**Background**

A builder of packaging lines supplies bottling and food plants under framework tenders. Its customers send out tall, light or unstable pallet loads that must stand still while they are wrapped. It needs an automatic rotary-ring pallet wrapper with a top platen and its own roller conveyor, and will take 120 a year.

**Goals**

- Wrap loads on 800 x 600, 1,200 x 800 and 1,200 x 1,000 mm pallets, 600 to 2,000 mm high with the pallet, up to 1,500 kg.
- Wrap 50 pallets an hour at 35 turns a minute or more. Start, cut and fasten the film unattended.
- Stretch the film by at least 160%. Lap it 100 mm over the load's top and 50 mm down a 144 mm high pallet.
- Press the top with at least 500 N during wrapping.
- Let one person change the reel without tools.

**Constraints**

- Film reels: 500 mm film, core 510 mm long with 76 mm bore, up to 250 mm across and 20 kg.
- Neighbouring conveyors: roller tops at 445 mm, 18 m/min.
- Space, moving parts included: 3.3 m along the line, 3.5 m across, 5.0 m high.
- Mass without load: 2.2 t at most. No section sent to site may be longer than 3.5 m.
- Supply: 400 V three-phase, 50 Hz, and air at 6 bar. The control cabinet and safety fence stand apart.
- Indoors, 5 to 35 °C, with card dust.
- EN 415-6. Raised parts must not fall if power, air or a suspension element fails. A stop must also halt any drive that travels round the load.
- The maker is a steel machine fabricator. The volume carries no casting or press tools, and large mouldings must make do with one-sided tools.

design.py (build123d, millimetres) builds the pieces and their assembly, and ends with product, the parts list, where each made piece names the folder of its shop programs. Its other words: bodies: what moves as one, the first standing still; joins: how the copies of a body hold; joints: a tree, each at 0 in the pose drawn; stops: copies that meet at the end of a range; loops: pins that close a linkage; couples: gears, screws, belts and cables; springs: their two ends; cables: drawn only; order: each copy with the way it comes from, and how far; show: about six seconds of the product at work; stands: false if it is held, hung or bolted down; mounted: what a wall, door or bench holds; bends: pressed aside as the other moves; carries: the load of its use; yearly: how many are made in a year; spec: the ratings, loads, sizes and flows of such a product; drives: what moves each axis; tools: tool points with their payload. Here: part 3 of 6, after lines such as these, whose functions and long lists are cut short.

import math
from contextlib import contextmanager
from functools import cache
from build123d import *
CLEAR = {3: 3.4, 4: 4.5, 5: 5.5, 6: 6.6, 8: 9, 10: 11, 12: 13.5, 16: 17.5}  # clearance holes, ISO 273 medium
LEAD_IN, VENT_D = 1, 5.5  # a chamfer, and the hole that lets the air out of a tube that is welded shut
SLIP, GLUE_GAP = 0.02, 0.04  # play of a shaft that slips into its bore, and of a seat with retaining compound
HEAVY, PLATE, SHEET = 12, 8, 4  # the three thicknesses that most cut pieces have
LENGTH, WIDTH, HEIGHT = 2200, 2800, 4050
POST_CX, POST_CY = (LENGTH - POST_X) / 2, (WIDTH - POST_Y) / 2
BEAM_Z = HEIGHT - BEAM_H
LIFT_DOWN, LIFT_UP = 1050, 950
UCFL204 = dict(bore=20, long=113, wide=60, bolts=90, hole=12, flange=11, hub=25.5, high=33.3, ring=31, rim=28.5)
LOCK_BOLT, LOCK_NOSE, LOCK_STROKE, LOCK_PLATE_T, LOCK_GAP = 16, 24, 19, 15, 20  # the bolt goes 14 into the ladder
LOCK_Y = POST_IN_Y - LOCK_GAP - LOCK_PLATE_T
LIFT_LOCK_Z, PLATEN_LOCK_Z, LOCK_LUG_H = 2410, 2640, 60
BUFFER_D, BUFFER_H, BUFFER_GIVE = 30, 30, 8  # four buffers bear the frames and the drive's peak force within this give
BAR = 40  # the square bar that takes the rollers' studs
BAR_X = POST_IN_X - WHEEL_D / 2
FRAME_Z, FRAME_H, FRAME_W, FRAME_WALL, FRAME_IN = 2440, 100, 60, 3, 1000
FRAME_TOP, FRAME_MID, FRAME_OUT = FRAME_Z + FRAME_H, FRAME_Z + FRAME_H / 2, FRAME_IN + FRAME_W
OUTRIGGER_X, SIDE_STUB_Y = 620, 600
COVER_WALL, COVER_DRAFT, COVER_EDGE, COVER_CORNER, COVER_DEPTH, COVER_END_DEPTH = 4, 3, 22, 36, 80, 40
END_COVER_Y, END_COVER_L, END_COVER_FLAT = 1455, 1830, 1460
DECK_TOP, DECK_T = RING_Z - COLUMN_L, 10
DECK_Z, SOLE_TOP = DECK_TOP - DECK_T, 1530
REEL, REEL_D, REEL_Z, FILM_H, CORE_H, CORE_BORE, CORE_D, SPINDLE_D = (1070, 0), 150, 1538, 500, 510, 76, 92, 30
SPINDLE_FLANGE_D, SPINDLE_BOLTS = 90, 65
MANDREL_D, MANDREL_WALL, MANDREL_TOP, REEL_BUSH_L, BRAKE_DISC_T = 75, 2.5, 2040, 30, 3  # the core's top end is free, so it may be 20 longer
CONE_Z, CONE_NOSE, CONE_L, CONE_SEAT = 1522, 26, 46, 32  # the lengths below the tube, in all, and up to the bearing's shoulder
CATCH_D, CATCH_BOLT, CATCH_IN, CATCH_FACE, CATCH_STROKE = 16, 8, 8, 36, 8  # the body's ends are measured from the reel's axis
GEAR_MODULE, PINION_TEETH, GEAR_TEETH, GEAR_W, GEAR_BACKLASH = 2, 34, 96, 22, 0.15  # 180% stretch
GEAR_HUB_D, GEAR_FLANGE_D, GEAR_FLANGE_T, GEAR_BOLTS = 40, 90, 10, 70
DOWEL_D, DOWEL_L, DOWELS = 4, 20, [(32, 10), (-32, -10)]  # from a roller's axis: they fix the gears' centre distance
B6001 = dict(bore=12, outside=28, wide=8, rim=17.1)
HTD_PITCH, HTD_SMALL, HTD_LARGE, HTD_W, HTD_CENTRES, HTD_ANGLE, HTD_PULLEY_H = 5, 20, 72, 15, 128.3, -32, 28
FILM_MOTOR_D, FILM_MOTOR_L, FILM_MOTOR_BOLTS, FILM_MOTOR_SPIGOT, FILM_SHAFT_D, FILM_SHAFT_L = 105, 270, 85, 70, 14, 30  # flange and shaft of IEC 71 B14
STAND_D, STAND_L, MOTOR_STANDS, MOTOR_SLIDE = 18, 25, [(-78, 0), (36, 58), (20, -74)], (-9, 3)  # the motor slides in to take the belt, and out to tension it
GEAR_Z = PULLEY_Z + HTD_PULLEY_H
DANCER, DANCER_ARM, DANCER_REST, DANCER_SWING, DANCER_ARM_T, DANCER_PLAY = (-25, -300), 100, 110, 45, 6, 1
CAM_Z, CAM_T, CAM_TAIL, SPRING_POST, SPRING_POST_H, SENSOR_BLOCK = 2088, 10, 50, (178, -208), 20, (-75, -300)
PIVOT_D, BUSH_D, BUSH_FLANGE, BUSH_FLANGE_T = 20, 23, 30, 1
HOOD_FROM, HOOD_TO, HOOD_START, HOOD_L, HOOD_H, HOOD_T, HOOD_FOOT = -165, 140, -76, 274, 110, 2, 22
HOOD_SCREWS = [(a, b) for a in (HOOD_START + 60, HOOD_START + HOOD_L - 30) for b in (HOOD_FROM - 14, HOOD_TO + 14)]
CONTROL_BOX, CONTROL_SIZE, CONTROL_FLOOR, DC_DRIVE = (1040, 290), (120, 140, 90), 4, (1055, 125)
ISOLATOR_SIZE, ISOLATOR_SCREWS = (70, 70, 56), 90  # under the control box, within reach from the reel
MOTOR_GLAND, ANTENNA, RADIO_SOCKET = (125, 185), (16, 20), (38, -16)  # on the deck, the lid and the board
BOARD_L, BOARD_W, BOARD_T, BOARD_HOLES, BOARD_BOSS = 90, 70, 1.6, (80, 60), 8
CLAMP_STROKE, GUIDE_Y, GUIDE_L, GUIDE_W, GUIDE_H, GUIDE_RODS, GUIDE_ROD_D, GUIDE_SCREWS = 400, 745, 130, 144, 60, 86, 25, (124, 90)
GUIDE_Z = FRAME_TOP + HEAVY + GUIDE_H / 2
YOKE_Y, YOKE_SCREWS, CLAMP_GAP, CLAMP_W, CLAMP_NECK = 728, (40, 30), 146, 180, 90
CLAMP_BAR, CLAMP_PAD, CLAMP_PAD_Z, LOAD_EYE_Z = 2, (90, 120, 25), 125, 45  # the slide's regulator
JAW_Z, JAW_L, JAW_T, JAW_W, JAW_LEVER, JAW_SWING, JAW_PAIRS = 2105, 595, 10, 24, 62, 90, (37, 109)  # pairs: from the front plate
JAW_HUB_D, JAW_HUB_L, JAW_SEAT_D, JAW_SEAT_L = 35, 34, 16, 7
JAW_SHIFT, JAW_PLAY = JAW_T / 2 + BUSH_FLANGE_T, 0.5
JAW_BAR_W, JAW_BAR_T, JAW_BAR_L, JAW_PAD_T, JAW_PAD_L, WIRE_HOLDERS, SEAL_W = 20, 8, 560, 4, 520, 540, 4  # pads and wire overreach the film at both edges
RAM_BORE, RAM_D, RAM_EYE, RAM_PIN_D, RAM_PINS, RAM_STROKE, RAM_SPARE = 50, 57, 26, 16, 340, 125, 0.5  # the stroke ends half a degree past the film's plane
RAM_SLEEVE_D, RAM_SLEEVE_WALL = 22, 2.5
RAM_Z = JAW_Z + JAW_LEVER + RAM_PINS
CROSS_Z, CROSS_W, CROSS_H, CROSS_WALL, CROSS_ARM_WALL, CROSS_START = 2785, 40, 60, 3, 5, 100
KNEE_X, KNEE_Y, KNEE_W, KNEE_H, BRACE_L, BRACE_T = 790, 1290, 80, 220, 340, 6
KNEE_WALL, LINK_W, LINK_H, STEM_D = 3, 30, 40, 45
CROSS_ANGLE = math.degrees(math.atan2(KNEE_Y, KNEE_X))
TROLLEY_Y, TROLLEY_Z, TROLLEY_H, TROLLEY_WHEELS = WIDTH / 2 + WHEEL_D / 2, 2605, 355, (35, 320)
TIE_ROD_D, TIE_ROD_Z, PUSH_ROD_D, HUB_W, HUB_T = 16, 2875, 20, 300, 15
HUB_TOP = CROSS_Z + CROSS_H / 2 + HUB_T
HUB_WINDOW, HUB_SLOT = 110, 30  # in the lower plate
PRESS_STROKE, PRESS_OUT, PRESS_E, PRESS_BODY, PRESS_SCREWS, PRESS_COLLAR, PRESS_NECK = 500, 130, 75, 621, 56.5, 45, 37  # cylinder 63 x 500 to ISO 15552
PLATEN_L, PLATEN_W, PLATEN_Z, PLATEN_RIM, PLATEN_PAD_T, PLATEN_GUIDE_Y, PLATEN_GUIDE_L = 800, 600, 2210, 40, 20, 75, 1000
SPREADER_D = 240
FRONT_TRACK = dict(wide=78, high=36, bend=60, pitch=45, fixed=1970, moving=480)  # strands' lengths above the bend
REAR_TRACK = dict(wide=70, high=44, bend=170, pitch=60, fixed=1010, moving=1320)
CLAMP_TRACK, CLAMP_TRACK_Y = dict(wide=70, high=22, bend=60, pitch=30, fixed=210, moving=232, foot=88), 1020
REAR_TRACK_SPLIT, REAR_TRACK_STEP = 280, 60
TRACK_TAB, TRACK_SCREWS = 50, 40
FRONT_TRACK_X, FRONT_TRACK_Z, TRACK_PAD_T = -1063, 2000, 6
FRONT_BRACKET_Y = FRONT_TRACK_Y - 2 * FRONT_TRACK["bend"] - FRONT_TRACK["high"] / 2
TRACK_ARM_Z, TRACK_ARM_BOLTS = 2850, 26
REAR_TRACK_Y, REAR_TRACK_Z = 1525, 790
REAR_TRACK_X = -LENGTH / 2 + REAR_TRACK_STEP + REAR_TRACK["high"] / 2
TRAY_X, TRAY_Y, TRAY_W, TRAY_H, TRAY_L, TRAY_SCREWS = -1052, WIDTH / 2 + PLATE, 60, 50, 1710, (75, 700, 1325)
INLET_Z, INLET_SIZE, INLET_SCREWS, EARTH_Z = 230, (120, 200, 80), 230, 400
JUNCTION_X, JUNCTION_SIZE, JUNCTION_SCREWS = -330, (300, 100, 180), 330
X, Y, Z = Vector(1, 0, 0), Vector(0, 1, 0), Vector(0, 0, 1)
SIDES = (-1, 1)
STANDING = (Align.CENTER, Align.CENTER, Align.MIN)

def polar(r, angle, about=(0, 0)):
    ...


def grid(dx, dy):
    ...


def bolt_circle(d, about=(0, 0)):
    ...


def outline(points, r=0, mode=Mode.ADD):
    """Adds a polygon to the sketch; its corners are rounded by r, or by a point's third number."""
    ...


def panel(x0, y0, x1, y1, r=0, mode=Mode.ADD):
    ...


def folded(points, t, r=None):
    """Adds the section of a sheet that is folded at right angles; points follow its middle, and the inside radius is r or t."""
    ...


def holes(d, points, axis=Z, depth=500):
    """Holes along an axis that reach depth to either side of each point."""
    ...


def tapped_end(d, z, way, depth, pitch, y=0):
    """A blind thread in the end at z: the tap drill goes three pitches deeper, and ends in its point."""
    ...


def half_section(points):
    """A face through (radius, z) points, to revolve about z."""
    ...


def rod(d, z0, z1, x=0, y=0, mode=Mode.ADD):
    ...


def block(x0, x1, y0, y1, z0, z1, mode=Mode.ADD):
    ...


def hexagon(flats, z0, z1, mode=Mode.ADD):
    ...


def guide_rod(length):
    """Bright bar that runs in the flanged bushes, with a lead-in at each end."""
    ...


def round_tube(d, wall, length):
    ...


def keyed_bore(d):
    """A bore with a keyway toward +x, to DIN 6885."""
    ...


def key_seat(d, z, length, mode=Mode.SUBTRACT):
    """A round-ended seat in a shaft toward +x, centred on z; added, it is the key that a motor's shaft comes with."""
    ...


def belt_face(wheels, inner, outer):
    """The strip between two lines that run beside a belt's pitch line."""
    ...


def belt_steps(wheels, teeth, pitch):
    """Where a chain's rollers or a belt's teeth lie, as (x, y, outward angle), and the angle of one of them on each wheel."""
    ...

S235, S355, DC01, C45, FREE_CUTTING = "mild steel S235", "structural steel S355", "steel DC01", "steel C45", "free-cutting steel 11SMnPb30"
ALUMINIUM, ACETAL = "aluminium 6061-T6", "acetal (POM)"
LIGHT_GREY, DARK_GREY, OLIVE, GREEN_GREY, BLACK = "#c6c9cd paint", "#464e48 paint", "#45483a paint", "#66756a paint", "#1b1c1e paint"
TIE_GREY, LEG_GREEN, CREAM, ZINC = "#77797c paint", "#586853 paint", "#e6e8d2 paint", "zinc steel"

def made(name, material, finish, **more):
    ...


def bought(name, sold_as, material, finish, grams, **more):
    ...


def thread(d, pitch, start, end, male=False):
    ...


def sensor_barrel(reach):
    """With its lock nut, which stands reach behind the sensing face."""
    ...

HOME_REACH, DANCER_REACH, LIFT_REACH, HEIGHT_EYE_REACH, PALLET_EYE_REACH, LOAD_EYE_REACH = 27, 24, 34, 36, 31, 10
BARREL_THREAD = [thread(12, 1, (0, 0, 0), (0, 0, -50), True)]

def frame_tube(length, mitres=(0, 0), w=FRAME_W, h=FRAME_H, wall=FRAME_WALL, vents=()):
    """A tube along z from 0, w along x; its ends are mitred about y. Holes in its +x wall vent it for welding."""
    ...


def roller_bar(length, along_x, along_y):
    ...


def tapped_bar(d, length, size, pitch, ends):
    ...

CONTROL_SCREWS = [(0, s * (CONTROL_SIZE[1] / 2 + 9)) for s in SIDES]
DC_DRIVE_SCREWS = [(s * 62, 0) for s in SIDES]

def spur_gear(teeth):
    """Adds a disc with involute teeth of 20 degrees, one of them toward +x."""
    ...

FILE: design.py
@made("Stretch gear", ACETAL, "#e8dcc0 plastic")
def make_stretch_gear():
    """Centred on its steel hub, and driven by four bolts."""
    with BuildPart() as gear:
        spur_gear(GEAR_TEETH)
        holes(GEAR_HUB_D, [(0, 0)])
        holes(8.5, bolt_circle(GEAR_BOLTS))
    return gear.part


def gear_hub_blank():
    r, seat, top = GEAR_HUB_D / 2 - 0.03, HTD_PULLEY_H, HTD_PULLEY_H + GEAR_W
    with BuildPart() as hub:
        revolve(half_section([(0, 0), (r, 0), (r, seat - GEAR_FLANGE_T), (GEAR_FLANGE_D / 2 - 1, seat - GEAR_FLANGE_T), (GEAR_FLANGE_D / 2 - 1, seat), (r, seat),
                (r, top - LEAD_IN), (r - LEAD_IN, top), (0, top)]), Axis.Z)
        holes(UCFL204["bore"], [(0, 0)])
    return hub.part


@made("Gear hub", FREE_CUTTING, ZINC)
def make_gear_hub():
    """Takes the whole length of the slow roller's key"""
    with BuildPart() as hub:
        add(gear_hub_blank())
        keyed_bore(UCFL204["bore"])
        holes(8, bolt_circle(GEAR_BOLTS))
    return hub.part


HTD_LAND, HTD_TOOTH = 0.57, 1.5  # the land under the pitch line, and a tooth's radius
HTD_WHEELS = [(0, 0, HTD_LARGE * HTD_PITCH / math.tau), (*polar(HTD_CENTRES, HTD_ANGLE), HTD_SMALL * HTD_PITCH / math.tau)]
HTD_STEPS, HTD_PHASES = belt_steps(HTD_WHEELS, (HTD_LARGE, HTD_SMALL), HTD_PITCH)
HTD_Z = GEAR_Z - 3.5 - HTD_W / 2
FILM_MOTOR_Z = DECK_TOP + STAND_L  # its flange, and the shoulder of its shaft


def timing_pulley(teeth, bore, high, hub):
    r = teeth * HTD_PITCH / math.tau - HTD_LAND
    with BuildPart() as pulley:
        with BuildSketch(Plane.XY.offset(high - HTD_W - 4.5)):
            Circle(r)
            with PolarLocations(r, teeth):
                Circle(HTD_TOOTH + 0.25, mode=Mode.SUBTRACT)
        extrude(amount=HTD_W + 2)
        for z in (high - HTD_W - 6, high - 2.5):
            rod(2 * r + 6, z, z + 1.5)
        rod(hub, 0, high - HTD_W - 6)
        rod(hub, high - 1, high)
        keyed_bore(bore)
    return pulley.part


@bought("Roller pulley", "timing pulley HTD 5M, 72 teeth, 15 mm belt, bore 20, keyway", "aluminium", "aluminium", 560)
def make_roller_pulley():
    return timing_pulley(HTD_LARGE, UCFL204["bore"], HTD_PULLEY_H, 44)


PULLEY_HUB, PULLEY_SCREW_Z = 28, 11.5


@bought("Motor pulley", "timing pulley HTD 5M, 20 teeth, 15 mm belt, bore 14, keyway", "steel", "steel", 150,
        threads=[thread(5, 0.8, (0, PULLEY_HUB / 2, PULLEY_SCREW_Z), (0, FILM_SHAFT_D / 2, PULLEY_SCREW_Z))])
def make_motor_pulley():
    with BuildPart() as pulley:
        add(timing_pulley(HTD_SMALL, FILM_SHAFT_D, GEAR_Z - FILM_MOTOR_Z, PULLEY_HUB))
        holes(5, [(0, PULLEY_HUB / 2, PULLEY_SCREW_Z)], Y, 9)
    return pulley.part


@bought("Timing belt", "timing belt round-tooth 5 mm, 15 wide, endless, 500 long, 100 teeth", "rubber", "black rubber", 26)
def make_timing_belt():
    with BuildPart() as belt:
        with BuildSketch():
            add(belt_face(HTD_WHEELS, -HTD_LAND, 1.2))
            with Locations(*[polar(-HTD_LAND, angle, (x, y)) for x, y, angle in HTD_STEPS]):
                Circle(HTD_TOOTH)
        extrude(amount=HTD_W / 2, both=True)
    return belt.part


FILM_MOTOR_NAME = "permanent-magnet DC motor 24 V 750 W 3000 rpm, flange IEC 71 B14, shaft 14 x 30"


@bought("Film motor", FILM_MOTOR_NAME, "steel", BLACK, 6200, threads=[thread(6, 1, (*p, 0), (*p, -14)) for p in bolt_circle(FILM_MOTOR_BOLTS)])
def make_film_motor():
    with BuildPart() as motor:
        r, low = FILM_MOTOR_D / 2, -FILM_MOTOR_L
        revolve(half_section([(0, low), (r - 14, low), (r - 6, low + 14), (r, low + 16), (r, low + 55), (r - 3, low + 55), (r - 3, -22), (r, -22), (r, 0),
                (FILM_MOTOR_SPIGOT / 2, 0), (FILM_MOTOR_SPIGOT / 2, 2.5), (25, 2.5), (25, -2), (9.03, -2), (9.03, -29.95), (30.3, -29.95), (30.3, -200.05),
                (9.03, -200.05), (9.03, low + 20), (0, low + 20)]), Axis.Z)
        holes(6, bolt_circle(FILM_MOTOR_BOLTS), depth=14)
    return motor.part


@bought("Film motor rotor", FILM_MOTOR_NAME, "steel", "steel", 2600)
def make_film_motor_rotor():
    with BuildPart() as rotor:
        rod(60, -200, -30)
        rod(18, 22 - FILM_MOTOR_L, 0)
        rod(FILM_SHAFT_D - SLIP, 0, FILM_SHAFT_L)
        key_seat(FILM_SHAFT_D, FILM_SHAFT_L / 2, 22, Mode.ADD)
    return rotor.part


@made("Film motor plate", S235, ZINC)
def make_film_motor_plate():
    """Stands over the deck, so that the motor's own shaft reaches the belt"""
    with BuildPart() as plate:
        with BuildSketch():
            outline([(-92, -12), (8, -88), (52, -80), (52, 72), (18, 72), (-92, 12)], 8)
        extrude(amount=PLATE)
        holes(FILM_MOTOR_SPIGOT + 0.3, [(0, 0)])
        holes(CLEAR[6], bolt_circle(FILM_MOTOR_BOLTS))
    return plate.part


@made("Motor stand", S235, ZINC)
def make_motor_stand():
    return round_tube(STAND_D, (STAND_D - 8) / 2, STAND_L)


@made("Gear hood", DC01, "#262b33 paint")
def make_gear_hood():
    t = HOOD_T
    with BuildPart() as hood:
        with BuildSketch():
            folded([(HOOD_FROM - HOOD_FOOT, t / 2), (HOOD_FROM, t / 2), (HOOD_FROM, HOOD_H), (HOOD_TO, HOOD_H), (HOOD_TO, t / 2), (HOOD_TO + HOOD_FOOT, t / 2)],
                    t)
        extrude(amount=HOOD_L)
        holes(CLEAR[6], [(b, 0, a - HOOD_START) for a, b in HOOD_SCREWS], Y, 10)
    return hood.part


@made("Hood end", DC01, "#262b33 paint")
def make_hood_end():
    """Shuts the hood down to the deck, so that no finger reaches the gears or the belt."""
    t = HOOD_T
    with BuildPart() as end:
        with BuildSketch():
            outline([(HOOD_FROM - t / 2, 0, 0), (HOOD_TO + t / 2, 0, 0), (HOOD_TO + t / 2, HOOD_H + t / 2), (HOOD_FROM - t / 2, HOOD_H + t / 2)], 2 * t)
        extrude(amount=t)
    return end.part


CROSS_PIN_D, CROSS_PIN_L = 5, 40


def spring_pin(d, length):
    with BuildPart() as pin:
        rod(d, -length, 0)
        chamfer(pin.edges().filter_by(GeomType.CIRCLE), d / 10)
        holes(0.6 * d, [(0, 0)])
        block(-0.3, 0.3, -d, 0, -length, 0, Mode.SUBTRACT)
    return pin.part


@bought("Cross pin", "slotted spring pin ISO 8752 5 x 40, heavy duty, 17.54 kN", "spring steel", "oiled spring steel", 3.7)
def make_cross_pin():
    return spring_pin(CROSS_PIN_D, CROSS_PIN_L)


@bought("Dowel pin", "slotted spring pin ISO 8752 4 x 20, heavy duty, 11.24 kN", "spring steel", "oiled spring steel", 1.2)
def make_dowel_pin():
    return spring_pin(DOWEL_D, DOWEL_L)


@made("Dancer rod", S235, ZINC)
def make_dancer_rod():
    foot = SOLE_TOP - PLATE
    with BuildPart() as pivot:
        add(guide_rod(CAM_Z + CAM_T + 6 - foot))
        holes(CROSS_PIN_D, [(0, 0, CAM_Z + CAM_T / 2 - foot)], Y)
    return pivot.part


@made("Dancer arm", S235, ZINC)
def make_dancer_arm():
    with BuildPart() as arm:
        extrude(Face(belt_face([(0, 0, 20), (DANCER_ARM, 0, 14)], -1, 0).outer_wire()), DANCER_ARM_T, dir=Z)
        holes(PIVOT_D + 0.3, [(0, 0)])
        holes(CLEAR[8], [(DANCER_ARM, 0)])
    return arm.part


@made("Dancer cam", S235, ZINC)
def make_dancer_cam():
    """Its eccentric lobe faces the sensor, and its tail takes the spring."""
    with BuildPart() as cam:
        extrude(Face(belt_face([(-3, -4, 25), (CAM_TAIL, 0, 13)], -1, 0).outer_wire()), CAM_T, dir=Z)
        holes(PIVOT_D + 0.1, [(0, 0)])
        holes(10, [(CAM_TAIL, 0)])
        holes(CROSS_PIN_D, [(0, 0, CAM_T / 2)], Y)
    return cam.part


@bought("Spring post", "anchor stud for tension springs, M10", "steel", ZINC, 26, threads=[thread(10, 1.5, (0, 0, 0), (0, 0, -CAM_T), True)])
def make_spring_post():
    with BuildPart() as post:
        rod(10, -CAM_T, SPRING_POST_H - 2.5)
        hexagon(13, 0, 3)
        rod(8, SPRING_POST_H - 2.5, SPRING_POST_H + 2.5)  # the hook's groove
        rod(12, SPRING_POST_H + 2.5, SPRING_POST_H + 6)
    return post.part


DANCER_SPRING_ENDS = (Vector(DANCER[0] + CAM_TAIL, DANCER[1], CAM_Z + CAM_T + SPRING_POST_H), Vector(*SPRING_POST, DECK_TOP + SPRING_POST_H))
SPRING_HOOK = 8
# 15 N/mm: the web's tension is 22 N at rest, 92 N at mid swing and 220 N at the stop
DANCER_SPRING = dict(wire=5, outer=32, active_coils=22, free_length=152,
        fitted_length=round((DANCER_SPRING_ENDS[1] - DANCER_SPRING_ENDS[0]).length - 2 * SPRING_HOOK, 1), ends="hooks")
BRAKE_SPRING = dict(wire=3, outer=39, active_coils=3, free_length=42, fitted_length=DECK_Z - MANDREL_TOP - BRAKE_DISC_T, ends="closed")


@made("Dancer spring", "spring steel", "steel")
def make_dancer_spring():
    return round_tube(DANCER_SPRING["outer"], DANCER_SPRING["wire"], DANCER_SPRING["fitted_length"])


@made("Reel brake spring", "spring steel", "blackened steel")
def make_reel_brake_spring():
    return round_tube(BRAKE_SPRING["outer"], BRAKE_SPRING["wire"], BRAKE_SPRING["fitted_length"])


SENSOR_BLOCK_H, SENSOR_OFFSET = 50, 22


@made("Sensor block", ALUMINIUM, "aluminium")
def make_sensor_block():
    """Its thread M12 x 1 looks at the cam; a screw from under the deck holds it."""
    with BuildPart() as holder:
        block(-10, 10, -SENSOR_BLOCK_H + 12, 12, 0, 25)
        holes(6, [(0, 0)])
        holes(12, [(0, -SENSOR_OFFSET, CAM_Z + CAM_T / 2 - DECK_TOP)], X)
    return holder.part


REEL_BEARING_Z, SPINDLE_PIN_HEAD = CONE_Z + CONE_SEAT - B6001["wide"], 4
SPINDLE_Z, REEL_BUSH_FLANGE, REEL_BUSH_PIN = CONE_Z + CONE_L + 2, 4, 18
CATCH_Z = REEL_Z - CATCH_BOLT / 2


@made("Reel spindle", S355, ZINC)
def make_reel_spindle():
    return tapped_bar(SPINDLE_D, DECK_TOP + HEAVY - SPINDLE_Z, 8, 1.25, 1)


@made("Spindle flange", S355, ZINC)
def make_spindle_flange():
    """Lies on the deck, so the spindle can't drop even with its bolts out."""
    with BuildPart() as flange:
        rod(SPINDLE_FLANGE_D, 0, HEAVY)
        holes(SPINDLE_D + 0.3, [(0, 0)])
        holes(CLEAR[8], bolt_circle(SPINDLE_BOLTS))
    return flange.part


@made("Spindle pin", FREE_CUTTING, "steel")
def make_spindle_pin():
    """Its head carries the inner ring of the bearing on which the mandrel hangs."""
    seat, top = (B6001["bore"] - SLIP) / 2, SPINDLE_Z - REEL_BEARING_Z
    with BuildPart() as pin:
        revolve(half_section([(0, -SPINDLE_PIN_HEAD), (8, -SPINDLE_PIN_HEAD), (8.5, 0.5 - SPINDLE_PIN_HEAD), (8.5, 0), (seat, 0), (seat, top - 0.3), (seat - 0.3, top),
                (0, top)]), Axis.Z)
        holes(8.2, [(0, 0)])
    return pin.part


@made("Reel mandrel", ALUMINIUM, "anodised aluminium")
def make_reel_mandrel():
    """Fits a film core of 76 bore, and stays on the spindle when the reel is changed."""
    foot = CONE_Z + CONE_NOSE
    with BuildPart() as tube:
        add(round_tube(MANDREL_D, MANDREL_WALL, MANDREL_TOP - REEL_BUSH_FLANGE - foot))
        holes(DOWEL_D, [(MANDREL_D / 2, 0, MANDREL_TOP - REEL_BUSH_PIN - foot)], X, 10)
    return tube.part


def reel_cone_blank():
    r, spigot, seat = MANDREL_D / 2 - 0.5, MANDREL_D / 2 - MANDREL_WALL - 0.04, (B6001["outside"] + GLUE_GAP) / 2
    with BuildPart() as cone:
        revolve(half_section([(seat + 0.4, 0), (r - 6, 0), (r, 8), (r, CONE_NOSE), (spigot, CONE_NOSE), (spigot, CONE_L - 0.8), (spigot - 0.8, CONE_L), (11, CONE_L),
                (11, CONE_SEAT), (seat, CONE_SEAT), (seat, 0.4)]), Axis.Z)
    return cone.part


@made("Reel cone", ALUMINIUM, "aluminium")
def make_reel_cone():
    """The mandrel's nose: it leads the core on, and holds the bearing and the two catches."""
    with BuildPart() as cone:
        add(reel_cone_blank())
        holes(CATCH_D, [(0, 0, CATCH_Z - CONE_Z)], X)
    return cone.part


def reel_bush_blank():
    r, spigot = MANDREL_D / 2 - 0.5, MANDREL_D / 2 - MANDREL_WALL + 0.04
    with BuildPart() as bush:
        revolve(half_section([(0, 0), (r, 0), (r, REEL_BUSH_FLANGE), (spigot, REEL_BUSH_FLANGE), (spigot, REEL_BUSH_L - 1), (spigot - 1, REEL_BUSH_L),
                (0, REEL_BUSH_L)]), Axis.Z)
        holes(SPINDLE_D + 0.2, [(0, 0)])
    return bush.part


@made("Reel bush", ACETAL, "#3a3a3a plastic")
def make_reel_bush():
    """The mandrel's upper bearing, pinned in it; its face, on z = 0, is the brake's lining."""
    with BuildPart() as bush:
        add(reel_bush_blank())
        holes(DOWEL_D, [(MANDREL_D / 2, 0, REEL_BUSH_PIN)], X, MANDREL_D / 2)
    return bush.part


@made("Reel brake disc", S235, ZINC)
def make_reel_brake_disc():
    with BuildPart() as disc:
        rod(60, 0, BRAKE_DISC_T)
        holes(SPINDLE_D + 0.4, [(0, 0)])
    return disc.part


CATCH = "spring latch M16 x 1.5 with a bevelled bolt 8 x 8, stroke 8, 10 N"
CATCH_COLLAR = 20  # from the reel's axis


@bought("Catch body", CATCH, "stainless steel 303", "steel", 28, threads=[thread(CATCH_D, 1.5, (0, 0, CATCH_IN), (0, 0, CATCH_FACE), True)])
def make_catch_body():
    """Drawn about the reel's axis, and pointing to +z."""
    half = CATCH_BOLT / 2 + 0.03
    with BuildPart() as body:
        rod(CATCH_D, CATCH_IN, CATCH_FACE)
        block(-half, half, -half, half, CATCH_COLLAR, CATCH_FACE, Mode.SUBTRACT)
        block(-half - 1, half + 1, -half - 1, half + 1, CATCH_COLLAR - CATCH_STROKE - 0.05, CATCH_COLLAR + 3.05, Mode.SUBTRACT)
    return body.part


@bought("Catch bolt", CATCH, "stainless steel 420", "bright steel", 12)
def make_catch_bolt():
    """A core that is pushed up presses it in by its bevel, and then stands on its flat; a finger presses it in to drop the empty core."""
    half, tip = CATCH_BOLT / 2, MANDREL_D / 2 + CATCH_STROKE - 0.5
    with BuildPart() as bolt:
        with BuildSketch(Plane.XZ):
            outline([(-half, CATCH_COLLAR), (half, CATCH_COLLAR), (half, tip), (half - 1, tip), (-half, tip + 1 - CATCH_BOLT)])
        extrude(amount=half, both=True)
        block(-half - 1, half + 1, -half - 1, half + 1, CATCH_COLLAR, CATCH_COLLAR + 3)
    return bolt.part


@bought("Film reel", "stretch film 500 x 23 um on a core of 76 bore, part used", "LDPE on card", "#a9b09c plastic", 6200, prop=True)
def make_film_reel():
    margin = (CORE_H - FILM_H) / 2
    with BuildPart() as reel:
        rod(CORE_D, 0, CORE_H)
        rod(REEL_D, margin, margin + FILM_H)
        holes(CORE_BORE, [(0, 0)], depth=CORE_H)
    return reel.part


CONTROL_CASE = "die-cast enclosure 140 x 120 x 90, IP65, with fixing lugs and board bosses"
LID_SCREWS = grid(CONTROL_SIZE[0] - 16, CONTROL_SIZE[1] - 16)
BOARD_SCREWS = grid(BOARD_HOLES[1], BOARD_HOLES[0])
BOARD_Z = CONTROL_FLOOR + BOARD_BOSS
GLANDS_X, GLAND_Z = (-17, 0, 17), 45


@bought("Control box", CONTROL_CASE, "aluminium A380", GREEN_GREY, 620,
        threads=[thread(4, 0.7, (*p, CONTROL_SIZE[2]), (*p, CONTROL_SIZE[2] - 14)) for p in LID_SCREWS] + [thread(3, 0.5, (*p, BOARD_Z), (*p, BOARD_Z - 8))
        for p in BOARD_SCREWS])
def make_control_box():
    w, l, h = CONTROL_SIZE
    with BuildPart() as box:
        with BuildSketch():
            RectangleRounded(w, l, 8)
        extrude(amount=h)
        with BuildSketch(Plane.XY.offset(CONTROL_FLOOR)):
            RectangleRounded(w - 6, l - 6, 5)
            with Locations(*LID_SCREWS):
                Circle(7, mode=Mode.SUBTRACT)
        extrude(amount=h, mode=Mode.SUBTRACT)
        for x, y in CONTROL_SCREWS:
            block(-12, 12, y - 10, y + 10, 0, CONTROL_FLOOR)
        for x, y in BOARD_SCREWS:
            rod(7, CONTROL_FLOOR, BOARD_Z, x, y)
        holes(CLEAR[6], CONTROL_SCREWS)
        holes(3, [(*p, BOARD_Z) for p in BOARD_SCREWS], depth=8)
        holes(4, [(*p, h) for p in LID_SCREWS], depth=14)
        holes(8, [(x, -l / 2, GLAND_Z) for x in GLANDS_X], Y, 6)  # cable entries with moulded-in grommets
    return box.part


@bought("Control box lid", "lid for the enclosure 140 x 120, with an entry M12", "PC", "#8a948a plastic", 90, threads=[thread(12, 1.5, (*ANTENNA, 6), (*ANTENNA, 0))])
def make_control_box_lid():
    with BuildPart() as lid:
        with BuildSketch():
            RectangleRounded(*CONTROL_SIZE[:2], 8)
        extrude(amount=6)
        chamfer(lid.edges().group_by(Axis.Z)[-1], 2)
        holes(CLEAR[4], LID_SCREWS)
        holes(12, [ANTENNA])
    return lid.part


ANTENNA_STUD = 12


@bought("Antenna", "dome antenna 868 MHz, 40 x 26, stud M12, with 150 mm of coaxial lead and a U.FL plug", "ABS", "#2a2c2e plastic", 40,
        threads=[thread(12, 1.5, (0, 0, 0), (0, 0, -ANTENNA_STUD), True)])
def make_antenna():
    with BuildPart() as antenna:
        rod(40, 0, 26)
        fillet(antenna.edges().group_by(Axis.Z)[-1], 12)
        rod(12, -ANTENNA_STUD, 0)
    return antenna.part

@bought("Battery switch", "emergency battery disconnect 48 V 125 A, latching mushroom head, for a padlock, in a case with lugs", "PA6", "#a01818 plastic", 480)
def make_battery_switch():
    high = ISOLATOR_SIZE[2]
    with BuildPart() as switch:
        add(lugged_box(ISOLATOR_SIZE, ISOLATOR_SCREWS, X))
        revolve(half_section([(0, high), (11, high), (11, high + 14), (20, high + 16), (20, high + 22), (12, high + 27), (0, high + 28)]), Axis.Z)
    return switch.part


@made("Carriage board", "FR4", "#1f6b3a plastic")
def make_carriage_board():
    """Reads the dancer and the battery, talks to the cabinet by radio and sets the DC drive's speed"""
    with BuildPart() as board:
        with BuildSketch():
            Rectangle(BOARD_L, BOARD_W)
        extrude(amount=BOARD_T)
        holes(3.2, grid(*BOARD_HOLES))
    return board.part


GLAND_TOP = 24


@bought("Cable gland", "cable gland M20 x 1.5 for cables of 6 to 12, IP68", "PA6", "#2a2c2e plastic", 10, threads=[thread(20, 1.5, (0, 0, 0), (0, 0, -DECK_T), True)])
def make_cable_gland():
    with BuildPart() as gland:
        rod(20, -DECK_T, 0)
        hexagon(24, 0, GLAND_TOP - 6)
        rod(20, GLAND_TOP - 6, GLAND_TOP)
        holes(12, [(0, 0)])
    return gland.part


@bought("DC drive", "four-quadrant DC drive 24 V 40 A, 80 A peak, 0 to 5 V input, with a charging input behind a blocking diode and a fuse 63 A", "aluminium",
        "#2b3038 paint", 650)
def make_dc_drive():
    with BuildPart() as drive:
        block(-70, 70, -38, 38, 0, 4)
        block(-52, 52, -38, 38, 4, 70)
        with Locations((0, 0, 70)):
            with GridLocations(13, 0, 7, 1):
                Box(8, 80, 36, mode=Mode.SUBTRACT)  # fins
        holes(CLEAR[6], DC_DRIVE_SCREWS)
    return drive.part


# ---------------------------------------------------------------- clamp, cut and seal
@made("Clamp shelf", S235, DARK_GREY)
def make_clamp_shelf():
    with BuildPart() as shelf:
        with BuildSketch():
            outline([(-80, -GUIDE_L / 2), (80, -GUIDE_L / 2), (130, FRAME_OUT - GUIDE_Y - GUIDE_L / 2 - 10), (-130, FRAME_OUT - GUIDE_Y - GUIDE_L / 2 - 10)], 8)
        extrude(amount=HEAVY)
        holes(8, grid(*GUIDE_SCREWS))
    return shelf.part


GUIDED_CYLINDER = "ISO 15552 air cylinder 40 x 400 in a guide unit with rods 25 in ball bushes, 250 N at 2 bar, with 24 V reed switches"
GUIDE_BARREL = CLAMP_STROKE + 95
YOKE_OUT = GUIDE_Y + GUIDE_L / 2 - YOKE_Y
CLAMP_TRACK_Z = GUIDE_Z + GUIDE_H / 2 + CLAMP_TRACK["high"] / 2 + CLAMP_TRACK["bend"]
CLAMP_TRACK_TOP = CLAMP_TRACK_Z + CLAMP_TRACK["bend"] + CLAMP_TRACK["high"] / 2
CLAMP_FIXED_Y, CLAMP_MOVING_Y = (CLAMP_TRACK_Y - CLAMP_TRACK[end] - TRACK_TAB + 15 for end in ("fixed", "moving"))
GUIDE_TAPS = [(s * CLAMP_TRACK["foot"] / 2, GUIDE_H / 2, GUIDE_Y + GUIDE_L / 2 - CLAMP_FIXED_Y) for s in SIDES]


@bought("Clamp guide", GUIDED_CYLINDER, "aluminium", "anodised aluminium", 4300, threads=[thread(6, 1, (x, y, z), (x, y - 10, z)) for x, y, z in GUIDE_TAPS])
def make_clamp_guide():
    """Drawn about the middle of the guide block; the rods point to +z."""
    back = -GUIDE_L / 2 - GUIDE_BARREL
    with BuildPart() as guide:
        Box(GUIDE_W, GUIDE_H, GUIDE_L)
        block(-27, 27, -27, 27, back, 0)
        holes(GUIDE_ROD_D + 0.06, [(s * GUIDE_RODS / 2, 0) for s in SIDES], depth=GUIDE_L / 2)
        holes(6, GUIDE_TAPS, Y, 10)
        rod(16.1, -GUIDE_L, GUIDE_L, mode=Mode.SUBTRACT)
        rod(40.1, back + 39.95, back + 65.05 + CLAMP_STROKE, mode=Mode.SUBTRACT)
        holes(CLEAR[8], [(x, 0, z) for x, z in grid(*GUIDE_SCREWS)], Y)
    return guide.part


@bought("Clamp yoke", GUIDED_CYLINDER, "steel", "chrome", 6100, threads=[thread(8, 1.25, (*p, YOKE_OUT), (*p, YOKE_OUT - 15)) for p in grid(*YOKE_SCREWS)])
def make_clamp_yoke():
    back = -GUIDE_L / 2 - GUIDE_BARREL
    with BuildPart() as yoke:
        block(-62, 62, -27, 27, YOKE_OUT - 15, YOKE_OUT)
        for s in SIDES:
            rod(GUIDE_ROD_D, -GUIDE_L / 2 - CLAMP_STROKE - 15, YOKE_OUT - 15, s * GUIDE_RODS / 2)
        rod(16, back + 40, YOKE_OUT - 15)
        rod(40, back + 40, back + 65)  # piston
        holes(8, [(*p, YOKE_OUT) for p in grid(*YOKE_SCREWS)], depth=15)
    return yoke.part


def clamp_cheek(thick, neck=()):
    """Adds a plate about the jaws' shaft, with the seats of the shaft and of the cylinders' pivots."""
    half, foot, ram = CLAMP_W / 2, CLAMP_NECK / 2, RAM_Z - JAW_Z
    side = [(foot, -32), (foot, ram - 200), (half, ram - 30), (half, ram + 28), *neck]
    with BuildSketch(mode=Mode.PRIVATE) as cheek:
        outline([*side, *[(-x, y) for x, y in side[::-1]]], 12)
    extrude(cheek.sketch, thick, dir=Z)
    holes(JAW_SEAT_D, [(0, 0)])
    holes(RAM_PIN_D + 0.3, [(s * JAW_LEVER, ram) for s in SIDES])


@made("Clamp back", S235, GREEN_GREY)
def make_clamp_back():
    """Its neck takes the energy chain, whose hoses come through the window."""
    yoke, top = GUIDE_Z - JAW_Z, CLAMP_TRACK_TOP - JAW_Z
    with BuildPart() as cheek:
        clamp_cheek(HEAVY, [(CLAMP_NECK / 2, yoke + 40), (CLAMP_NECK / 2, top + PLATE + 4)])
        holes(CLEAR[8], [(x, yoke + y) for x, y in grid(*YOKE_SCREWS)])
        with BuildSketch():
            panel(-33, top - 40, 33, top - SHEET, 6)
        extrude(amount=HEAVY, mode=Mode.SUBTRACT)
    return cheek.part


@made("Clamp front", S235, GREEN_GREY)
def make_clamp_front():
    with BuildPart() as cheek:
        clamp_cheek(PLATE)
        holes(12, [(0, LOAD_EYE_Z)])
    return cheek.part


@made("Clamp pad", "foam", "#8fa383 plastic")
def make_clamp_pad():
    """Stands proud of every bolt head, should the head touch the load"""
    with BuildPart() as pad:
        with BuildSketch():
            RectangleRounded(*CLAMP_PAD[:2], 10)
        extrude(amount=CLAMP_PAD[2])
    return pad.part


@bought("Load photocell", "photocell M12 with background suppression, 24 V, set to 40 mm", "brass", "nickel", 30, threads=BARREL_THREAD)
def make_load_photocell():
    return sensor_barrel(LOAD_EYE_REACH)


@made("Neck pad", S235, GREEN_GREY, folder="track_pad")
def make_neck_pad():
    return make_track_pad()


@made("Jaw shaft", C45, "steel")
def make_jaw_shaft():
    """z = 0 is the front shoulder; its ends sit in the two plates."""
    r, seat, low, high = PIVOT_D / 2, (JAW_SEAT_D - SLIP) / 2, -JAW_SEAT_L, CLAMP_GAP + JAW_SEAT_L
    with BuildPart() as shaft:
        revolve(half_section([(0, low), (seat - 0.5, low), (seat, low + 0.5), (seat, 0), (r - 0.4, 0), (r, 0.4), (r, CLAMP_GAP - 0.4), (r - 0.4, CLAMP_GAP),
                (seat, CLAMP_GAP), (seat, high - 0.5), (seat - 0.5, high), (0, high)]), Axis.Z)
        tapped_end(10, low, 1, 20, 1.5)
        tapped_end(10, high, -1, 20, 1.5)
    return shaft.part


@made("Jaw hub", S235, GREEN_GREY)
def make_jaw_hub():
    """Has a bush at each end, so that the film's pull can't tilt the arm."""
    return round_tube(JAW_HUB_D, (JAW_HUB_D - BUSH_D) / 2, JAW_HUB_L)


RAM_SLEEVES = {"Short ram sleeve": JAW_PAIRS[0] - JAW_SHIFT - RAM_EYE / 2, "Middle ram sleeve": JAW_PAIRS[1] - JAW_PAIRS[0] - RAM_EYE,
        "Long ram sleeve": JAW_PAIRS[0] + JAW_SHIFT - RAM_EYE / 2}


@made("Short ram sleeve", S235, ZINC)
def make_short_ram_sleeve():
    return round_tube(RAM_SLEEVE_D, RAM_SLEEVE_WALL, RAM_SLEEVES["Short ram sleeve"])


@made("Middle ram sleeve", S235, ZINC)
def make_middle_ram_sleeve():
    return round_tube(RAM_SLEEVE_D, RAM_SLEEVE_WALL, RAM_SLEEVES["Middle ram sleeve"])


@made("Long ram sleeve", S235, ZINC)
def make_long_ram_sleeve():
    return round_tube(RAM_SLEEVE_D, RAM_SLEEVE_WALL, RAM_SLEEVES["Long ram sleeve"])


JAW_EDGE, CLEVIS_PIN_D = JAW_PAD_T + JAW_BAR_T, 12  # from the film's plane to the arm


@made("Jaw arm", S235, GREEN_GREY)
def make_jaw_arm():
    """Swung up: it lies along x, with the face that meets the film downward and the cylinder's eye above."""
    back = JAW_EDGE + JAW_W
    with BuildPart() as arm:
        with BuildSketch():
            outline([(-26, -26, 24), (26, -26, 24), (28, JAW_EDGE, 3), (JAW_L, JAW_EDGE, 2), (JAW_L, back - 8, 5), (JAW_LEVER + 50, back, 10),
                    (JAW_LEVER + 12, JAW_LEVER + 14, 12), (JAW_LEVER - 16, JAW_LEVER + 14, 12), (JAW_LEVER - 30, 40, 10), (-26, 26, 24)])
        extrude(amount=JAW_T / 2, both=True)
        holes(JAW_HUB_D + 0.3, [(0, 0)])
        holes(CLEVIS_PIN_D + 0.1, [(JAW_LEVER, JAW_LEVER)])
    return arm.part


@made("Jaw bar", S235, GREEN_GREY)
def make_jaw_bar():
    with BuildPart() as bar:
        Box(JAW_BAR_W, JAW_BAR_T, JAW_BAR_L)
        holes(5, [(0, 0, s * WIRE_HOLDERS / 2) for s in SIDES], Y)
    return bar.part


def jaw_strip():
    with BuildPart() as strip:
        with BuildSketch():
            RectangleRounded(JAW_PAD_L, JAW_BAR_W, 2)
        extrude(amount=JAW_PAD_T)
    return strip.part


@made("Jaw pad", "rubber NBR", "#55585a plastic")
def make_jaw_pad():
    return jaw_strip()


@made("Backing pad", "rubber FKM", "#3a3a3a plastic")
def make_backing_pad():
    """Bears the sealing strip's heat."""
    return jaw_strip()


@bought("Sealing strip", "impulse sealing strip 520 x 20 with a raised band 4 wide, 24 V 250 W, self-adhesive, with thermal fuse", "stainless steel band on glass cloth",
        "#7a5a3a plastic", 70)
def make_sealing_strip():
    with BuildPart() as strip:
        add(jaw_strip())
        for s in SIDES:
            block(-JAW_PAD_L, JAW_PAD_L, s * SEAL_W / 2, s * JAW_BAR_W, 0, 1, Mode.SUBTRACT)
    return strip.part


WIRE_REACH, WIRE_HOLDER_T, WIRE_PAST = (JAW_PAIRS[1] - JAW_PAIRS[0]) / 2, 3, 10  # the wire stands past the film's plane, midway between the pairs, when the welder is shut


@made("Wire holder", "phenolic laminate", "#6b3f26 plastic")
def make_wire_holder():
    """An insulating leaf that holds the hot wire between the welder and the jaws."""
    with BuildPart() as holder:
        with BuildSketch():
            panel(-9, -8, WIRE_REACH + 7, 8, 3)
        extrude(amount=WIRE_HOLDER_T)
        holes(CLEAR[5], [(0, 0)])
        holes(CLEAR[3], [(WIRE_REACH, 0)])
    return holder.part


@bought("Wire terminal", "spring-tensioned terminal post M3 for a cutting wire, 24 V 8 A", "brass", "nickel", 2, threads=[thread(3, 0.5, (0, 0, 0), (0, 0, 7), True)])
def make_wire_terminal():
    with BuildPart() as post:
        hexagon(7, -2, 0)
        rod(5, WIRE_HOLDER_T - JAW_PAD_T - WIRE_PAST - 2, 0)
        rod(3, 0, 7)
    return post.part


RAM = "round air cylinder 50 x 125 with rear eye and rod clevis, 1178 N at 6 bar, cushioned, with 24 V reed switch"
RAM_ROD_D, RAM_FLOOR, RAM_PISTON = 20, 45, 30
RAM_HEAD = RAM_FLOOR + RAM_PISTON + RAM_STROKE


@bought("Jaw cylinder", RAM, "stainless steel 304 and aluminium", "aluminium", 1050)
def make_jaw_cylinder():
    """Drawn about its rear eye, which turns about x; the rod points to +z."""
    cap, bore, seal = RAM_D / 2, RAM_BORE / 2, RAM_ROD_D / 2 + 0.03
    with BuildPart() as body:
        revolve(half_section([(0, 22), (cap, 22), (cap, RAM_FLOOR), (bore + 1.2, RAM_FLOOR), (bore + 1.2, RAM_HEAD), (cap, RAM_HEAD), (cap, RAM_HEAD + 35),
                (20, RAM_HEAD + 35), (20, RAM_HEAD + 62), (seal, RAM_HEAD + 62), (seal, RAM_HEAD), (bore, RAM_HEAD), (bore, RAM_FLOOR), (0, RAM_FLOOR)]), Axis.Z)
        block(0.05 - RAM_EYE / 2, RAM_EYE / 2 - 0.05, -16, 16, -16, 22)
        holes(RAM_PIN_D + 0.06, [(0, 0, 0)], X)
    return body.part


CLEVIS_GAP, CLEVIS_BACK, CLEVIS_PIN_L = JAW_T / 2 + JAW_PLAY, 21.5, 20  # from the arm's middle: the cheeks' inner faces, and the tapped one's back


@bought("Jaw cylinder rod", RAM, "stainless steel", "chrome", 850, threads=[thread(10, 1.5, (-CLEVIS_GAP, 0, RAM_PINS), (-CLEVIS_BACK, 0, RAM_PINS))])
def make_jaw_cylinder_rod():
    with BuildPart() as piston:
        rod(RAM_BORE - 0.1, RAM_FLOOR + RAM_SPARE, RAM_FLOOR + RAM_SPARE + RAM_PISTON)
        rod(RAM_ROD_D, RAM_FLOOR + RAM_PISTON, RAM_PINS - 44)
        block(-CLEVIS_BACK, CLEVIS_PIN_L - CLEVIS_GAP, -14, 14, RAM_PINS - 48, RAM_PINS + 14)
        block(-CLEVIS_GAP, CLEVIS_GAP, -14, 14, RAM_PINS - 34, RAM_PINS + 14, Mode.SUBTRACT)
        holes(10, [(-CLEVIS_BACK, 0, RAM_PINS)], X, CLEVIS_BACK)
        holes(CLEVIS_PIN_D + 0.06, [(CLEVIS_BACK, 0, RAM_PINS)], X, CLEVIS_BACK)
    return piston.part


@bought("Clevis screw", "shoulder screw 12 x 20, M10, ISO 7379, 12.9", "alloy steel 12.9", "blackened steel", 42,
        threads=[thread(10, 1.5, (0, 0, 0), (0, 0, -16), True)])
def make_clevis_screw():
    with BuildPart() as screw:
        rod(10, -16, 0)
        rod(CLEVIS_PIN_D, 0, CLEVIS_PIN_L)
        rod(18, CLEVIS_PIN_L, CLEVIS_PIN_L + 9)
        hexagon(6, CLEVIS_PIN_L + 4, CLEVIS_PIN_L + 9, Mode.SUBTRACT)
    return screw.part


# ---------------------------------------------------------------- top platen and its frame
KNEE_FACE = KNEE_Y - CROSS_W / 2
CROSS_END = KNEE_FACE / math.sin(math.radians(CROSS_ANGLE))
TROLLEY_X = BAR_X - BAR / 2 - PLATE  # inner face of the trolley plates
LINKS_Z = (CROSS_Z - KNEE_H / 2 + 25, CROSS_Z + KNEE_H / 2 - 25)
THIRD_WHEEL = CROSS_Z - TROLLEY_Z
PUSH_ROD_Y, PUSH_ROD_Z = FRAME_IN + FRAME_W / 2, FRAME_TOP + HEAVY + BUFFER_H
PUSH_ROD_X = PUSH_ROD_Y * KNEE_X / KNEE_Y


@made("Cross arm", S235, OLIVE)
def make_cross_arm():
    return frame_tube(CROSS_END - CROSS_START, (0, 90 - CROSS_ANGLE), CROSS_W, CROSS_H, CROSS_ARM_WALL)


@made("Cross bar", S235, OLIVE)
def make_cross_bar():
    length = 2 * KNEE_X - KNEE_W
    with BuildPart() as bar:
        add(frame_tube(length, (0, 0), CROSS_W, CROSS_H, CROSS_WALL))
        holes(VENT_D, [(0, -CROSS_H / 2, length / 2)], Y, 10)
    return bar.part


@made("Knee post", S235, OLIVE)
def make_knee_post():
    return frame_tube(KNEE_H, (0, 0), KNEE_W, CROSS_W, KNEE_WALL)


@made("Trolley link", S235, OLIVE)
def make_trolley_link():
    length = TROLLEY_X - KNEE_X - KNEE_W / 2
    return frame_tube(length, (0, 0), LINK_W, LINK_H, KNEE_WALL, vents=[length / 2])


@made("Knee brace", S235, OLIVE)
def make_knee_brace():
    """Laps the side of a cross arm; its two tips, on x = 0, meet the knee post."""
    tip = KNEE_H / 2 - 4
    with BuildPart() as brace:
        with BuildSketch():
            outline([(0, tip), (-BRACE_L, 18, 4), (-BRACE_L, -18, 4), (0, -tip), (0, 34 - tip), (55 - BRACE_L, 0, 3), (0, tip - 34)])
        extrude(amount=BRACE_T)
    return brace.part


@made("Tie rod", S235, OLIVE)
def make_tie_rod():
    with BuildPart() as tie:
        rod(TIE_ROD_D, 0, 2 * KNEE_X - KNEE_W)
    return tie.part


@made("Push rod", S235, "bright steel")
def make_push_rod():
    with BuildPart() as leg:
        rod(PUSH_ROD_D, 0, CROSS_Z - CROSS_H / 2 - PUSH_ROD_Z)
    return leg.part


def hub_outline():
    RectangleRounded(HUB_W - 60, HUB_W + 60, 30)


@made("Hub plate", S235, OLIVE)
def make_hub_plate():
    with BuildPart() as hub:
        with BuildSketch():
            hub_outline()
        extrude(amount=HUB_T)
        holes(PRESS_COLLAR + 0.4, [(0, 0)])
        holes(CLEAR[8], grid(PRESS_SCREWS, PRESS_SCREWS))
        holes(BUSH_D, [(0, PLATEN_GUIDE_Y)])
    return hub.part


@made("Lower hub plate", S235, OLIVE)
def make_lower_hub_plate():
    """Ties the arms' undersides, as the parked frame hangs on two opposite corners. Its window passes the stem, the guide and a socket spanner"""
    with BuildPart() as plate:
        with BuildSketch():
            hub_outline()
            Circle(HUB_WINDOW / 2, mode=Mode.SUBTRACT)
            with Locations((0, PLATEN_GUIDE_Y / 2)):
                SlotCenterToCenter(PLATEN_GUIDE_Y, HUB_SLOT, 90, mode=Mode.SUBTRACT)
        extrude(amount=PLATE)
    return plate.part


@made("Trolley plate", S235, OLIVE)
def make_trolley_plate():
    """Drawn from the foot of the trolley's bar; its shoulder meets the top beam at the end of the lift, and its ear passes outside."""
    inner, top = LOCK_Y - TROLLEY_Y, BEAM_Z - LIFT_UP - TROLLEY_Z
    with BuildPart() as plate:
        with BuildSketch():
            outline([(inner, 5), (15, 5), (15, TROLLEY_H - 10), (-22, TROLLEY_H - 10), (-22, top), (inner + 60, top), (inner, top - 150)], 5)
            panel(-115, THIRD_WHEEL - 36, -28, THIRD_WHEEL + 36, 6, Mode.SUBTRACT)  # the third roller's window
        extrude(amount=PLATE)
    return plate.part


@made("Trolley bar", S235, OLIVE)
def make_trolley_bar():
    return roller_bar(TROLLEY_H, TROLLEY_WHEELS, [THIRD_WHEEL])


@made("Lock lug", S235, OLIVE)
def make_lock_lug():
    with BuildPart() as lug:
        with BuildSketch():
            panel(TROLLEY_X + PLATE - POST_CX, -LOCK_LUG_H / 2, 26, LOCK_LUG_H / 2, 2)
        extrude(amount=LOCK_PLATE_T)
        holes(LOCK_NOSE, [(0, 0)])
    return lug.part


PRESS = "ISO 15552 air cylinder 63 x 500, 620 N at 2 bar, cushioned, with a pilot check valve against falling and 24 V reed switches"


@bought("Platen cylinder", PRESS, "aluminium", "#dfe4cf paint", 3300, threads=[thread(8, 1.25, (*p, 0), (*p, -16)) for p in grid(PRESS_SCREWS, PRESS_SCREWS)])
def make_platen_cylinder():
    with BuildPart() as body:
        with BuildSketch():
            RectangleRounded(PRESS_E - 8, PRESS_E - 8, 12)
        extrude(amount=-PRESS_BODY)
        for z in (0, 40 - PRESS_BODY):
            with BuildSketch(Plane.XY.offset(z)):
                RectangleRounded(PRESS_E, PRESS_E, 7)
            extrude(amount=-40)
        rod(PRESS_COLLAR, 0, 27)
        rod(63.1, 39.95 - PRESS_BODY, -39.95, mode=Mode.SUBTRACT)
        rod(20.06, -50, 30, mode=Mode.SUBTRACT)
        holes(8, grid(PRESS_SCREWS, PRESS_SCREWS), depth=16)
    return body.part


@bought("Platen cylinder rod", PRESS, "chromed steel C45", "chrome", 1700, threads=[thread(16, 1.5, (0, 0, PRESS_NECK), (0, 0, PRESS_NECK + 32), True)])
def make_platen_cylinder_rod():
    """Drawn in."""
    with BuildPart() as piston:
        rod(63, 40 - PRESS_BODY, -40 - PRESS_STROKE)
        rod(20, 40 - PRESS_BODY, PRESS_NECK)
        rod(16, PRESS_NECK, PRESS_NECK + 32)
    return piston.part


SPREADER_TOP = PLATEN_Z + SHEET + PLATE
STEM_L = HUB_TOP - PRESS_NECK - PRESS_OUT - SPREADER_TOP


@made("Platen stem", S235, GREEN_GREY)
def make_platen_stem():
    return tapped_bar(STEM_D, STEM_L, 16, 1.5, 1)


@made("Platen", S235, GREEN_GREY)
def make_platen():
    half = PLATEN_W / 2 - SHEET / 2
    with BuildPart() as tray:
        with BuildSketch():
            folded([(-half, PLATEN_RIM), (-half, SHEET / 2), (half, SHEET / 2), (half, PLATEN_RIM)], SHEET)
        extrude(amount=PLATEN_L / 2, both=True)
    return tray.part


@made("Platen spreader", S235, GREEN_GREY)
def make_platen_spreader():
    """Spreads the stem's push over the tray."""
    with BuildPart() as disc:
        rod(SPREADER_D, 0, PLATE)
    return disc.part


@made("Platen pad", "foam", "#8fa383 plastic")
def make_platen_pad():
    with BuildPart() as pad:
        with BuildSketch():
            RectangleRounded(PLATEN_L, PLATEN_W - 20, 20)
        extrude(amount=PLATEN_PAD_T)
    return pad.part


@made("Platen guide", S235, "bright steel")
def make_platen_guide():
    return guide_rod(PLATEN_GUIDE_L)


# ---------------------------------------------------------------- energy chains and electrics
def energy_chain(size, strands, with_bend):
    """The fixed or the moving part of a U about the bend's centre, y up.
    A strand is (side, from, to), the fixed one at -x; each end has a tab on its outer side."""
    r, high, wide, pitch = size["bend"], size["high"], size["wide"], size["pitch"]
    bent, ends = round(math.pi * r / pitch) * with_bend, [(s, top) for s, _, top in strands if top in (size["fixed"], size["moving"])]
    links = [(s * r, y, 0) for s, low, top in strands for y in range(top - 35, low + 10, -pitch)]
    links += [(*polar(r, angle), angle) for angle in (180 + 180 * (k + 0.5) / bent for k in range(bent))]
    with BuildPart() as sides:
        with BuildSketch(mode=Mode.PRIVATE) as side:
            if with_bend:
                Circle(r + high / 2)
                Circle(r - high / 2, mode=Mode.SUBTRACT)
                panel(-2 * r, 0, 2 * r, 2 * r, mode=Mode.SUBTRACT)
            for s, low, top in strands:
                panel(s * r - high / 2, low, s * r + high / 2, top)
            with Locations(*[(x, y) for x, y, _ in links]):
                RegularPolygon(high / 7, 8, mode=Mode.SUBTRACT)  # the links' pivots
        for s in SIDES:
            extrude(Pos(0, 0, s * wide / 2) * side.sketch, 6, dir=Z * -s)
        for s, top in ends:
            span = size.get("foot", TRACK_SCREWS) if s < 0 else TRACK_SCREWS  # a foot has its screws outside the links
            half = max(wide, span + 16) / 2
            block(s * (r + high / 2), s * (r + high / 2 - SHEET), top - 20, top + TRACK_TAB, -half, half)
            holes(CLEAR[6], [(s * (r + high / 2), top + TRACK_TAB - 15, t * span / 2) for t in SIDES], X, 6)
    with BuildPart() as crossbar:
        Box(3, 0.4 * pitch, wide - 12)
    return Compound([sides.part, *[Location((x, y), angle) * Pos(s * (high - 5) / 2) * crossbar.part for x, y, angle in links for s in SIDES]])


PLATEN_TRACK = "energy chain 78 x 36, bend radius 60, 2.65 m, with end brackets"
LIFT_TRACK = "energy chain 70 x 44, bend radius 170, 2.9 m, with end brackets"
HEAD_TRACK = "energy chain 70 x 22, bend radius 60, 0.63 m, with end brackets"


@bought("Platen energy chain", PLATEN_TRACK, "PA6-GF30", "#15191c plastic", 1950)
def make_platen_energy_chain():
    return energy_chain(FRONT_TRACK, [(-1, 0, FRONT_TRACK["fixed"])], False)


@bought("Platen energy chain end", PLATEN_TRACK, "PA6-GF30", "#15191c plastic", 650)
def make_platen_energy_chain_end():
    return energy_chain(FRONT_TRACK, [(1, 0, FRONT_TRACK["moving"])], True)


@bought("Lift energy chain", LIFT_TRACK, "PA6-GF30", "#15191c plastic", 2300)
def make_lift_energy_chain():
    return energy_chain(REAR_TRACK, [(-1, 0, REAR_TRACK["fixed"]), (1, 0, REAR_TRACK_SPLIT)], True)


@bought("Lift energy chain end", LIFT_TRACK, "PA6-GF30", "#15191c plastic", 1000)
def make_lift_energy_chain_end():
    return energy_chain(REAR_TRACK, [(1, REAR_TRACK_SPLIT, REAR_TRACK["moving"])], False)


@bought("Clamp energy chain", HEAD_TRACK, "PA6-GF30", "#15191c plastic", 130)
def make_clamp_energy_chain():
    return energy_chain(CLAMP_TRACK, [(-1, 0, CLAMP_TRACK["fixed"])], False)


@bought("Clamp energy chain end", HEAD_TRACK, "PA6-GF30", "#15191c plastic", 250)
def make_clamp_energy_chain_end():
    return energy_chain(CLAMP_TRACK, [(1, 0, CLAMP_TRACK["moving"])], True)


TRACK_HOLES = [(s * TRACK_SCREWS / 2, 0) for s in SIDES]
FRONT_FIXED_Z, FRONT_MOVING_Z = (FRONT_TRACK_Z + FRONT_TRACK[end] + TRACK_TAB - 15 for end in ("fixed", "moving"))
REAR_FIXED_Z, REAR_MOVING_Z = (REAR_TRACK_Z + REAR_TRACK[end] + TRACK_TAB - 15 for end in ("fixed", "moving"))
REAR_MOVING_X = REAR_TRACK_X + 2 * REAR_TRACK["bend"] + REAR_TRACK["high"] / 2
TROUGH_T = -OUTRIGGER_X - FRAME_W / 2 - REAR_MOVING_X


@made("Track pad", S235, LIGHT_GREY)
def make_track_pad():
    with BuildPart() as pad:
        with BuildSketch():
            RectangleRounded(64, 50, 5)
        extrude(amount=PLATE)
        holes(6, TRACK_HOLES)
    return pad.part


@made("Track arm", S235, OLIVE)
def make_track_arm():
    length = -TROLLEY_Y - BAR / 2 - FRONT_BRACKET_Y
    with BuildPart() as arm:
        Box(30, 50, length, align=STANDING)
        for s in SIDES:
            tapped_end(8, 0, 1, 18, 1.25, y=s * TRACK_ARM_BOLTS / 2)
    return arm.part


@made("Track bracket", S235, CREAM)
def make_track_bracket():
    """Drawn about the energy chain's screws."""
    arm_x, arm_y = -BAR_X - FRONT_TRACK_X, TRACK_ARM_Z - FRONT_MOVING_Z
    with BuildPart() as bracket:
        with BuildSketch():
            outline([(-46, -35), (46, -35), (46, arm_y - 30), (arm_x + 50, arm_y - 30), (arm_x + 50, arm_y + 30), (-46, arm_y + 30)], 4)
        extrude(amount=TRACK_PAD_T)
        holes(6, TRACK_HOLES)
        holes(CLEAR[8], [(arm_x, arm_y + s * TRACK_ARM_BOLTS / 2) for s in SIDES])
    return bracket.part


@made("Track outrigger", S235, LIGHT_GREY)
def make_track_outrigger():
    """Passes round the cable tray, and holds the fixed end of the lift's energy chain behind the post; z = 0 is the screws' height."""
    t, crank = TRACK_PAD_T, WIDTH / 2 + TRAY_H + 20 - REAR_TRACK_Y
    with BuildPart() as plate:
        with BuildSketch(Plane.XY.offset(20)):
            folded([(-REAR_TRACK_STEP - t / 2, WIDTH / 2 - 70 - REAR_TRACK_Y), (-REAR_TRACK_STEP - t / 2, crank), (-t / 2, crank), (-t / 2, 40)], t)
        extrude(amount=-90)
        holes(6, [(0, y, 0) for y, _ in TRACK_HOLES], X, 10)
    return plate.part


@made("Track trough", S235, DARK_GREY)
def make_track_trough():
    """Hangs from an outrigger, passes under the rear cover and backs the moving strand."""
    stem = END_COVER_Y - COVER_DEPTH - 15 - REAR_TRACK_Y
    with BuildPart() as plate:
        with BuildSketch():
            outline([(stem - 80, FRAME_TOP - 10 - REAR_MOVING_Z), (stem - 80, -70), (-42, -160), (-42, -640), (42, -640), (42, 25), (stem, 25),
                    (stem, FRAME_TOP - 10 - REAR_MOVING_Z)], 8)
        extrude(amount=TROUGH_T)
        holes(6, TRACK_HOLES)
    return plate.part


@bought("Cable tray", "wire-mesh cable tray 60 x 50, cut to 1.71 m, with fixing plates", "steel", ZINC, 1080)
def make_cable_tray():
    """Runs along z; its floor lies on y = 0."""
    half, wire = TRAY_W / 2, 4
    with BuildPart() as tray:
        for z in range(20, TRAY_L, 100):
            with BuildSketch(Plane.XY.offset(z)):
                panel(-half, 0, half, TRAY_H)
                panel(wire - half, wire, half - wire, TRAY_H, mode=Mode.SUBTRACT)
            extrude(amount=wire)
        with BuildSketch():
            with Locations(*[(s * (half - wire / 2), y) for s in SIDES for y in (wire / 2, TRAY_H - wire / 2)]):
                Rectangle(wire, wire)
        extrude(amount=TRAY_L)
        for z in TRAY_SCREWS:
            block(-half, half, 0, wire, z - 15, z + 15)
        holes(CLEAR[6], [(0, 0, z) for z in TRAY_SCREWS], Y, 10)
    return tray.part


def lugged_box(size, screws, lugs_along):
    """A closed box on z = 0 with a chamfered top and two fixing lugs."""
    w, l, h = size
    lugs = [tuple(lugs_along * (s * screws / 2)) for s in SIDES]
    with BuildPart() as box:
        with BuildSketch():
            RectangleRounded(w, l, 6)
        extrude(amount=h)
        chamfer(box.edges().group_by(Axis.Z)[-1], 3)
        with Locations(*lugs):
            Box(32, 32, SHEET, align=STANDING)
        holes(CLEAR[6], lugs)
    return box.part


@bought("Inlet box", "mains inlet box 400 V IP54 with heavy-duty sockets for the cabinet's cables, a G1/2 air inlet with filter, regulator and dump valve, and the platen's two valves with a regulator set to 2 bar",
        "steel", "#b9bdb9 paint", 2600)
def make_inlet_box():
    return lugged_box(INLET_SIZE, INLET_SCREWS, Y)


@bought("Earth terminal", "ring terminal M6 for 10 mm2, tinned", "copper", "tin", 3)
def make_earth_terminal():
    """Its barrel points to +x."""
    with BuildPart() as terminal:
        rod(12, 0, 1)
        block(0, 12, -3.5, 3.5, 0, 1)
        block(10, 20, -3.5, 3.5, 0, 7)
        holes(6.4, [(0, 0)])
    return terminal.part


@bought("Junction box", "junction box IP54 with remote I/O 24 V, heater transformer and relay, battery charger 24 V 50 A, radio base and wireless stop transmitter",
        "steel", "#b9bdb9 paint", 8000)
def make_junction_box():
    return lugged_box(JUNCTION_SIZE, JUNCTION_SCREWS, X)
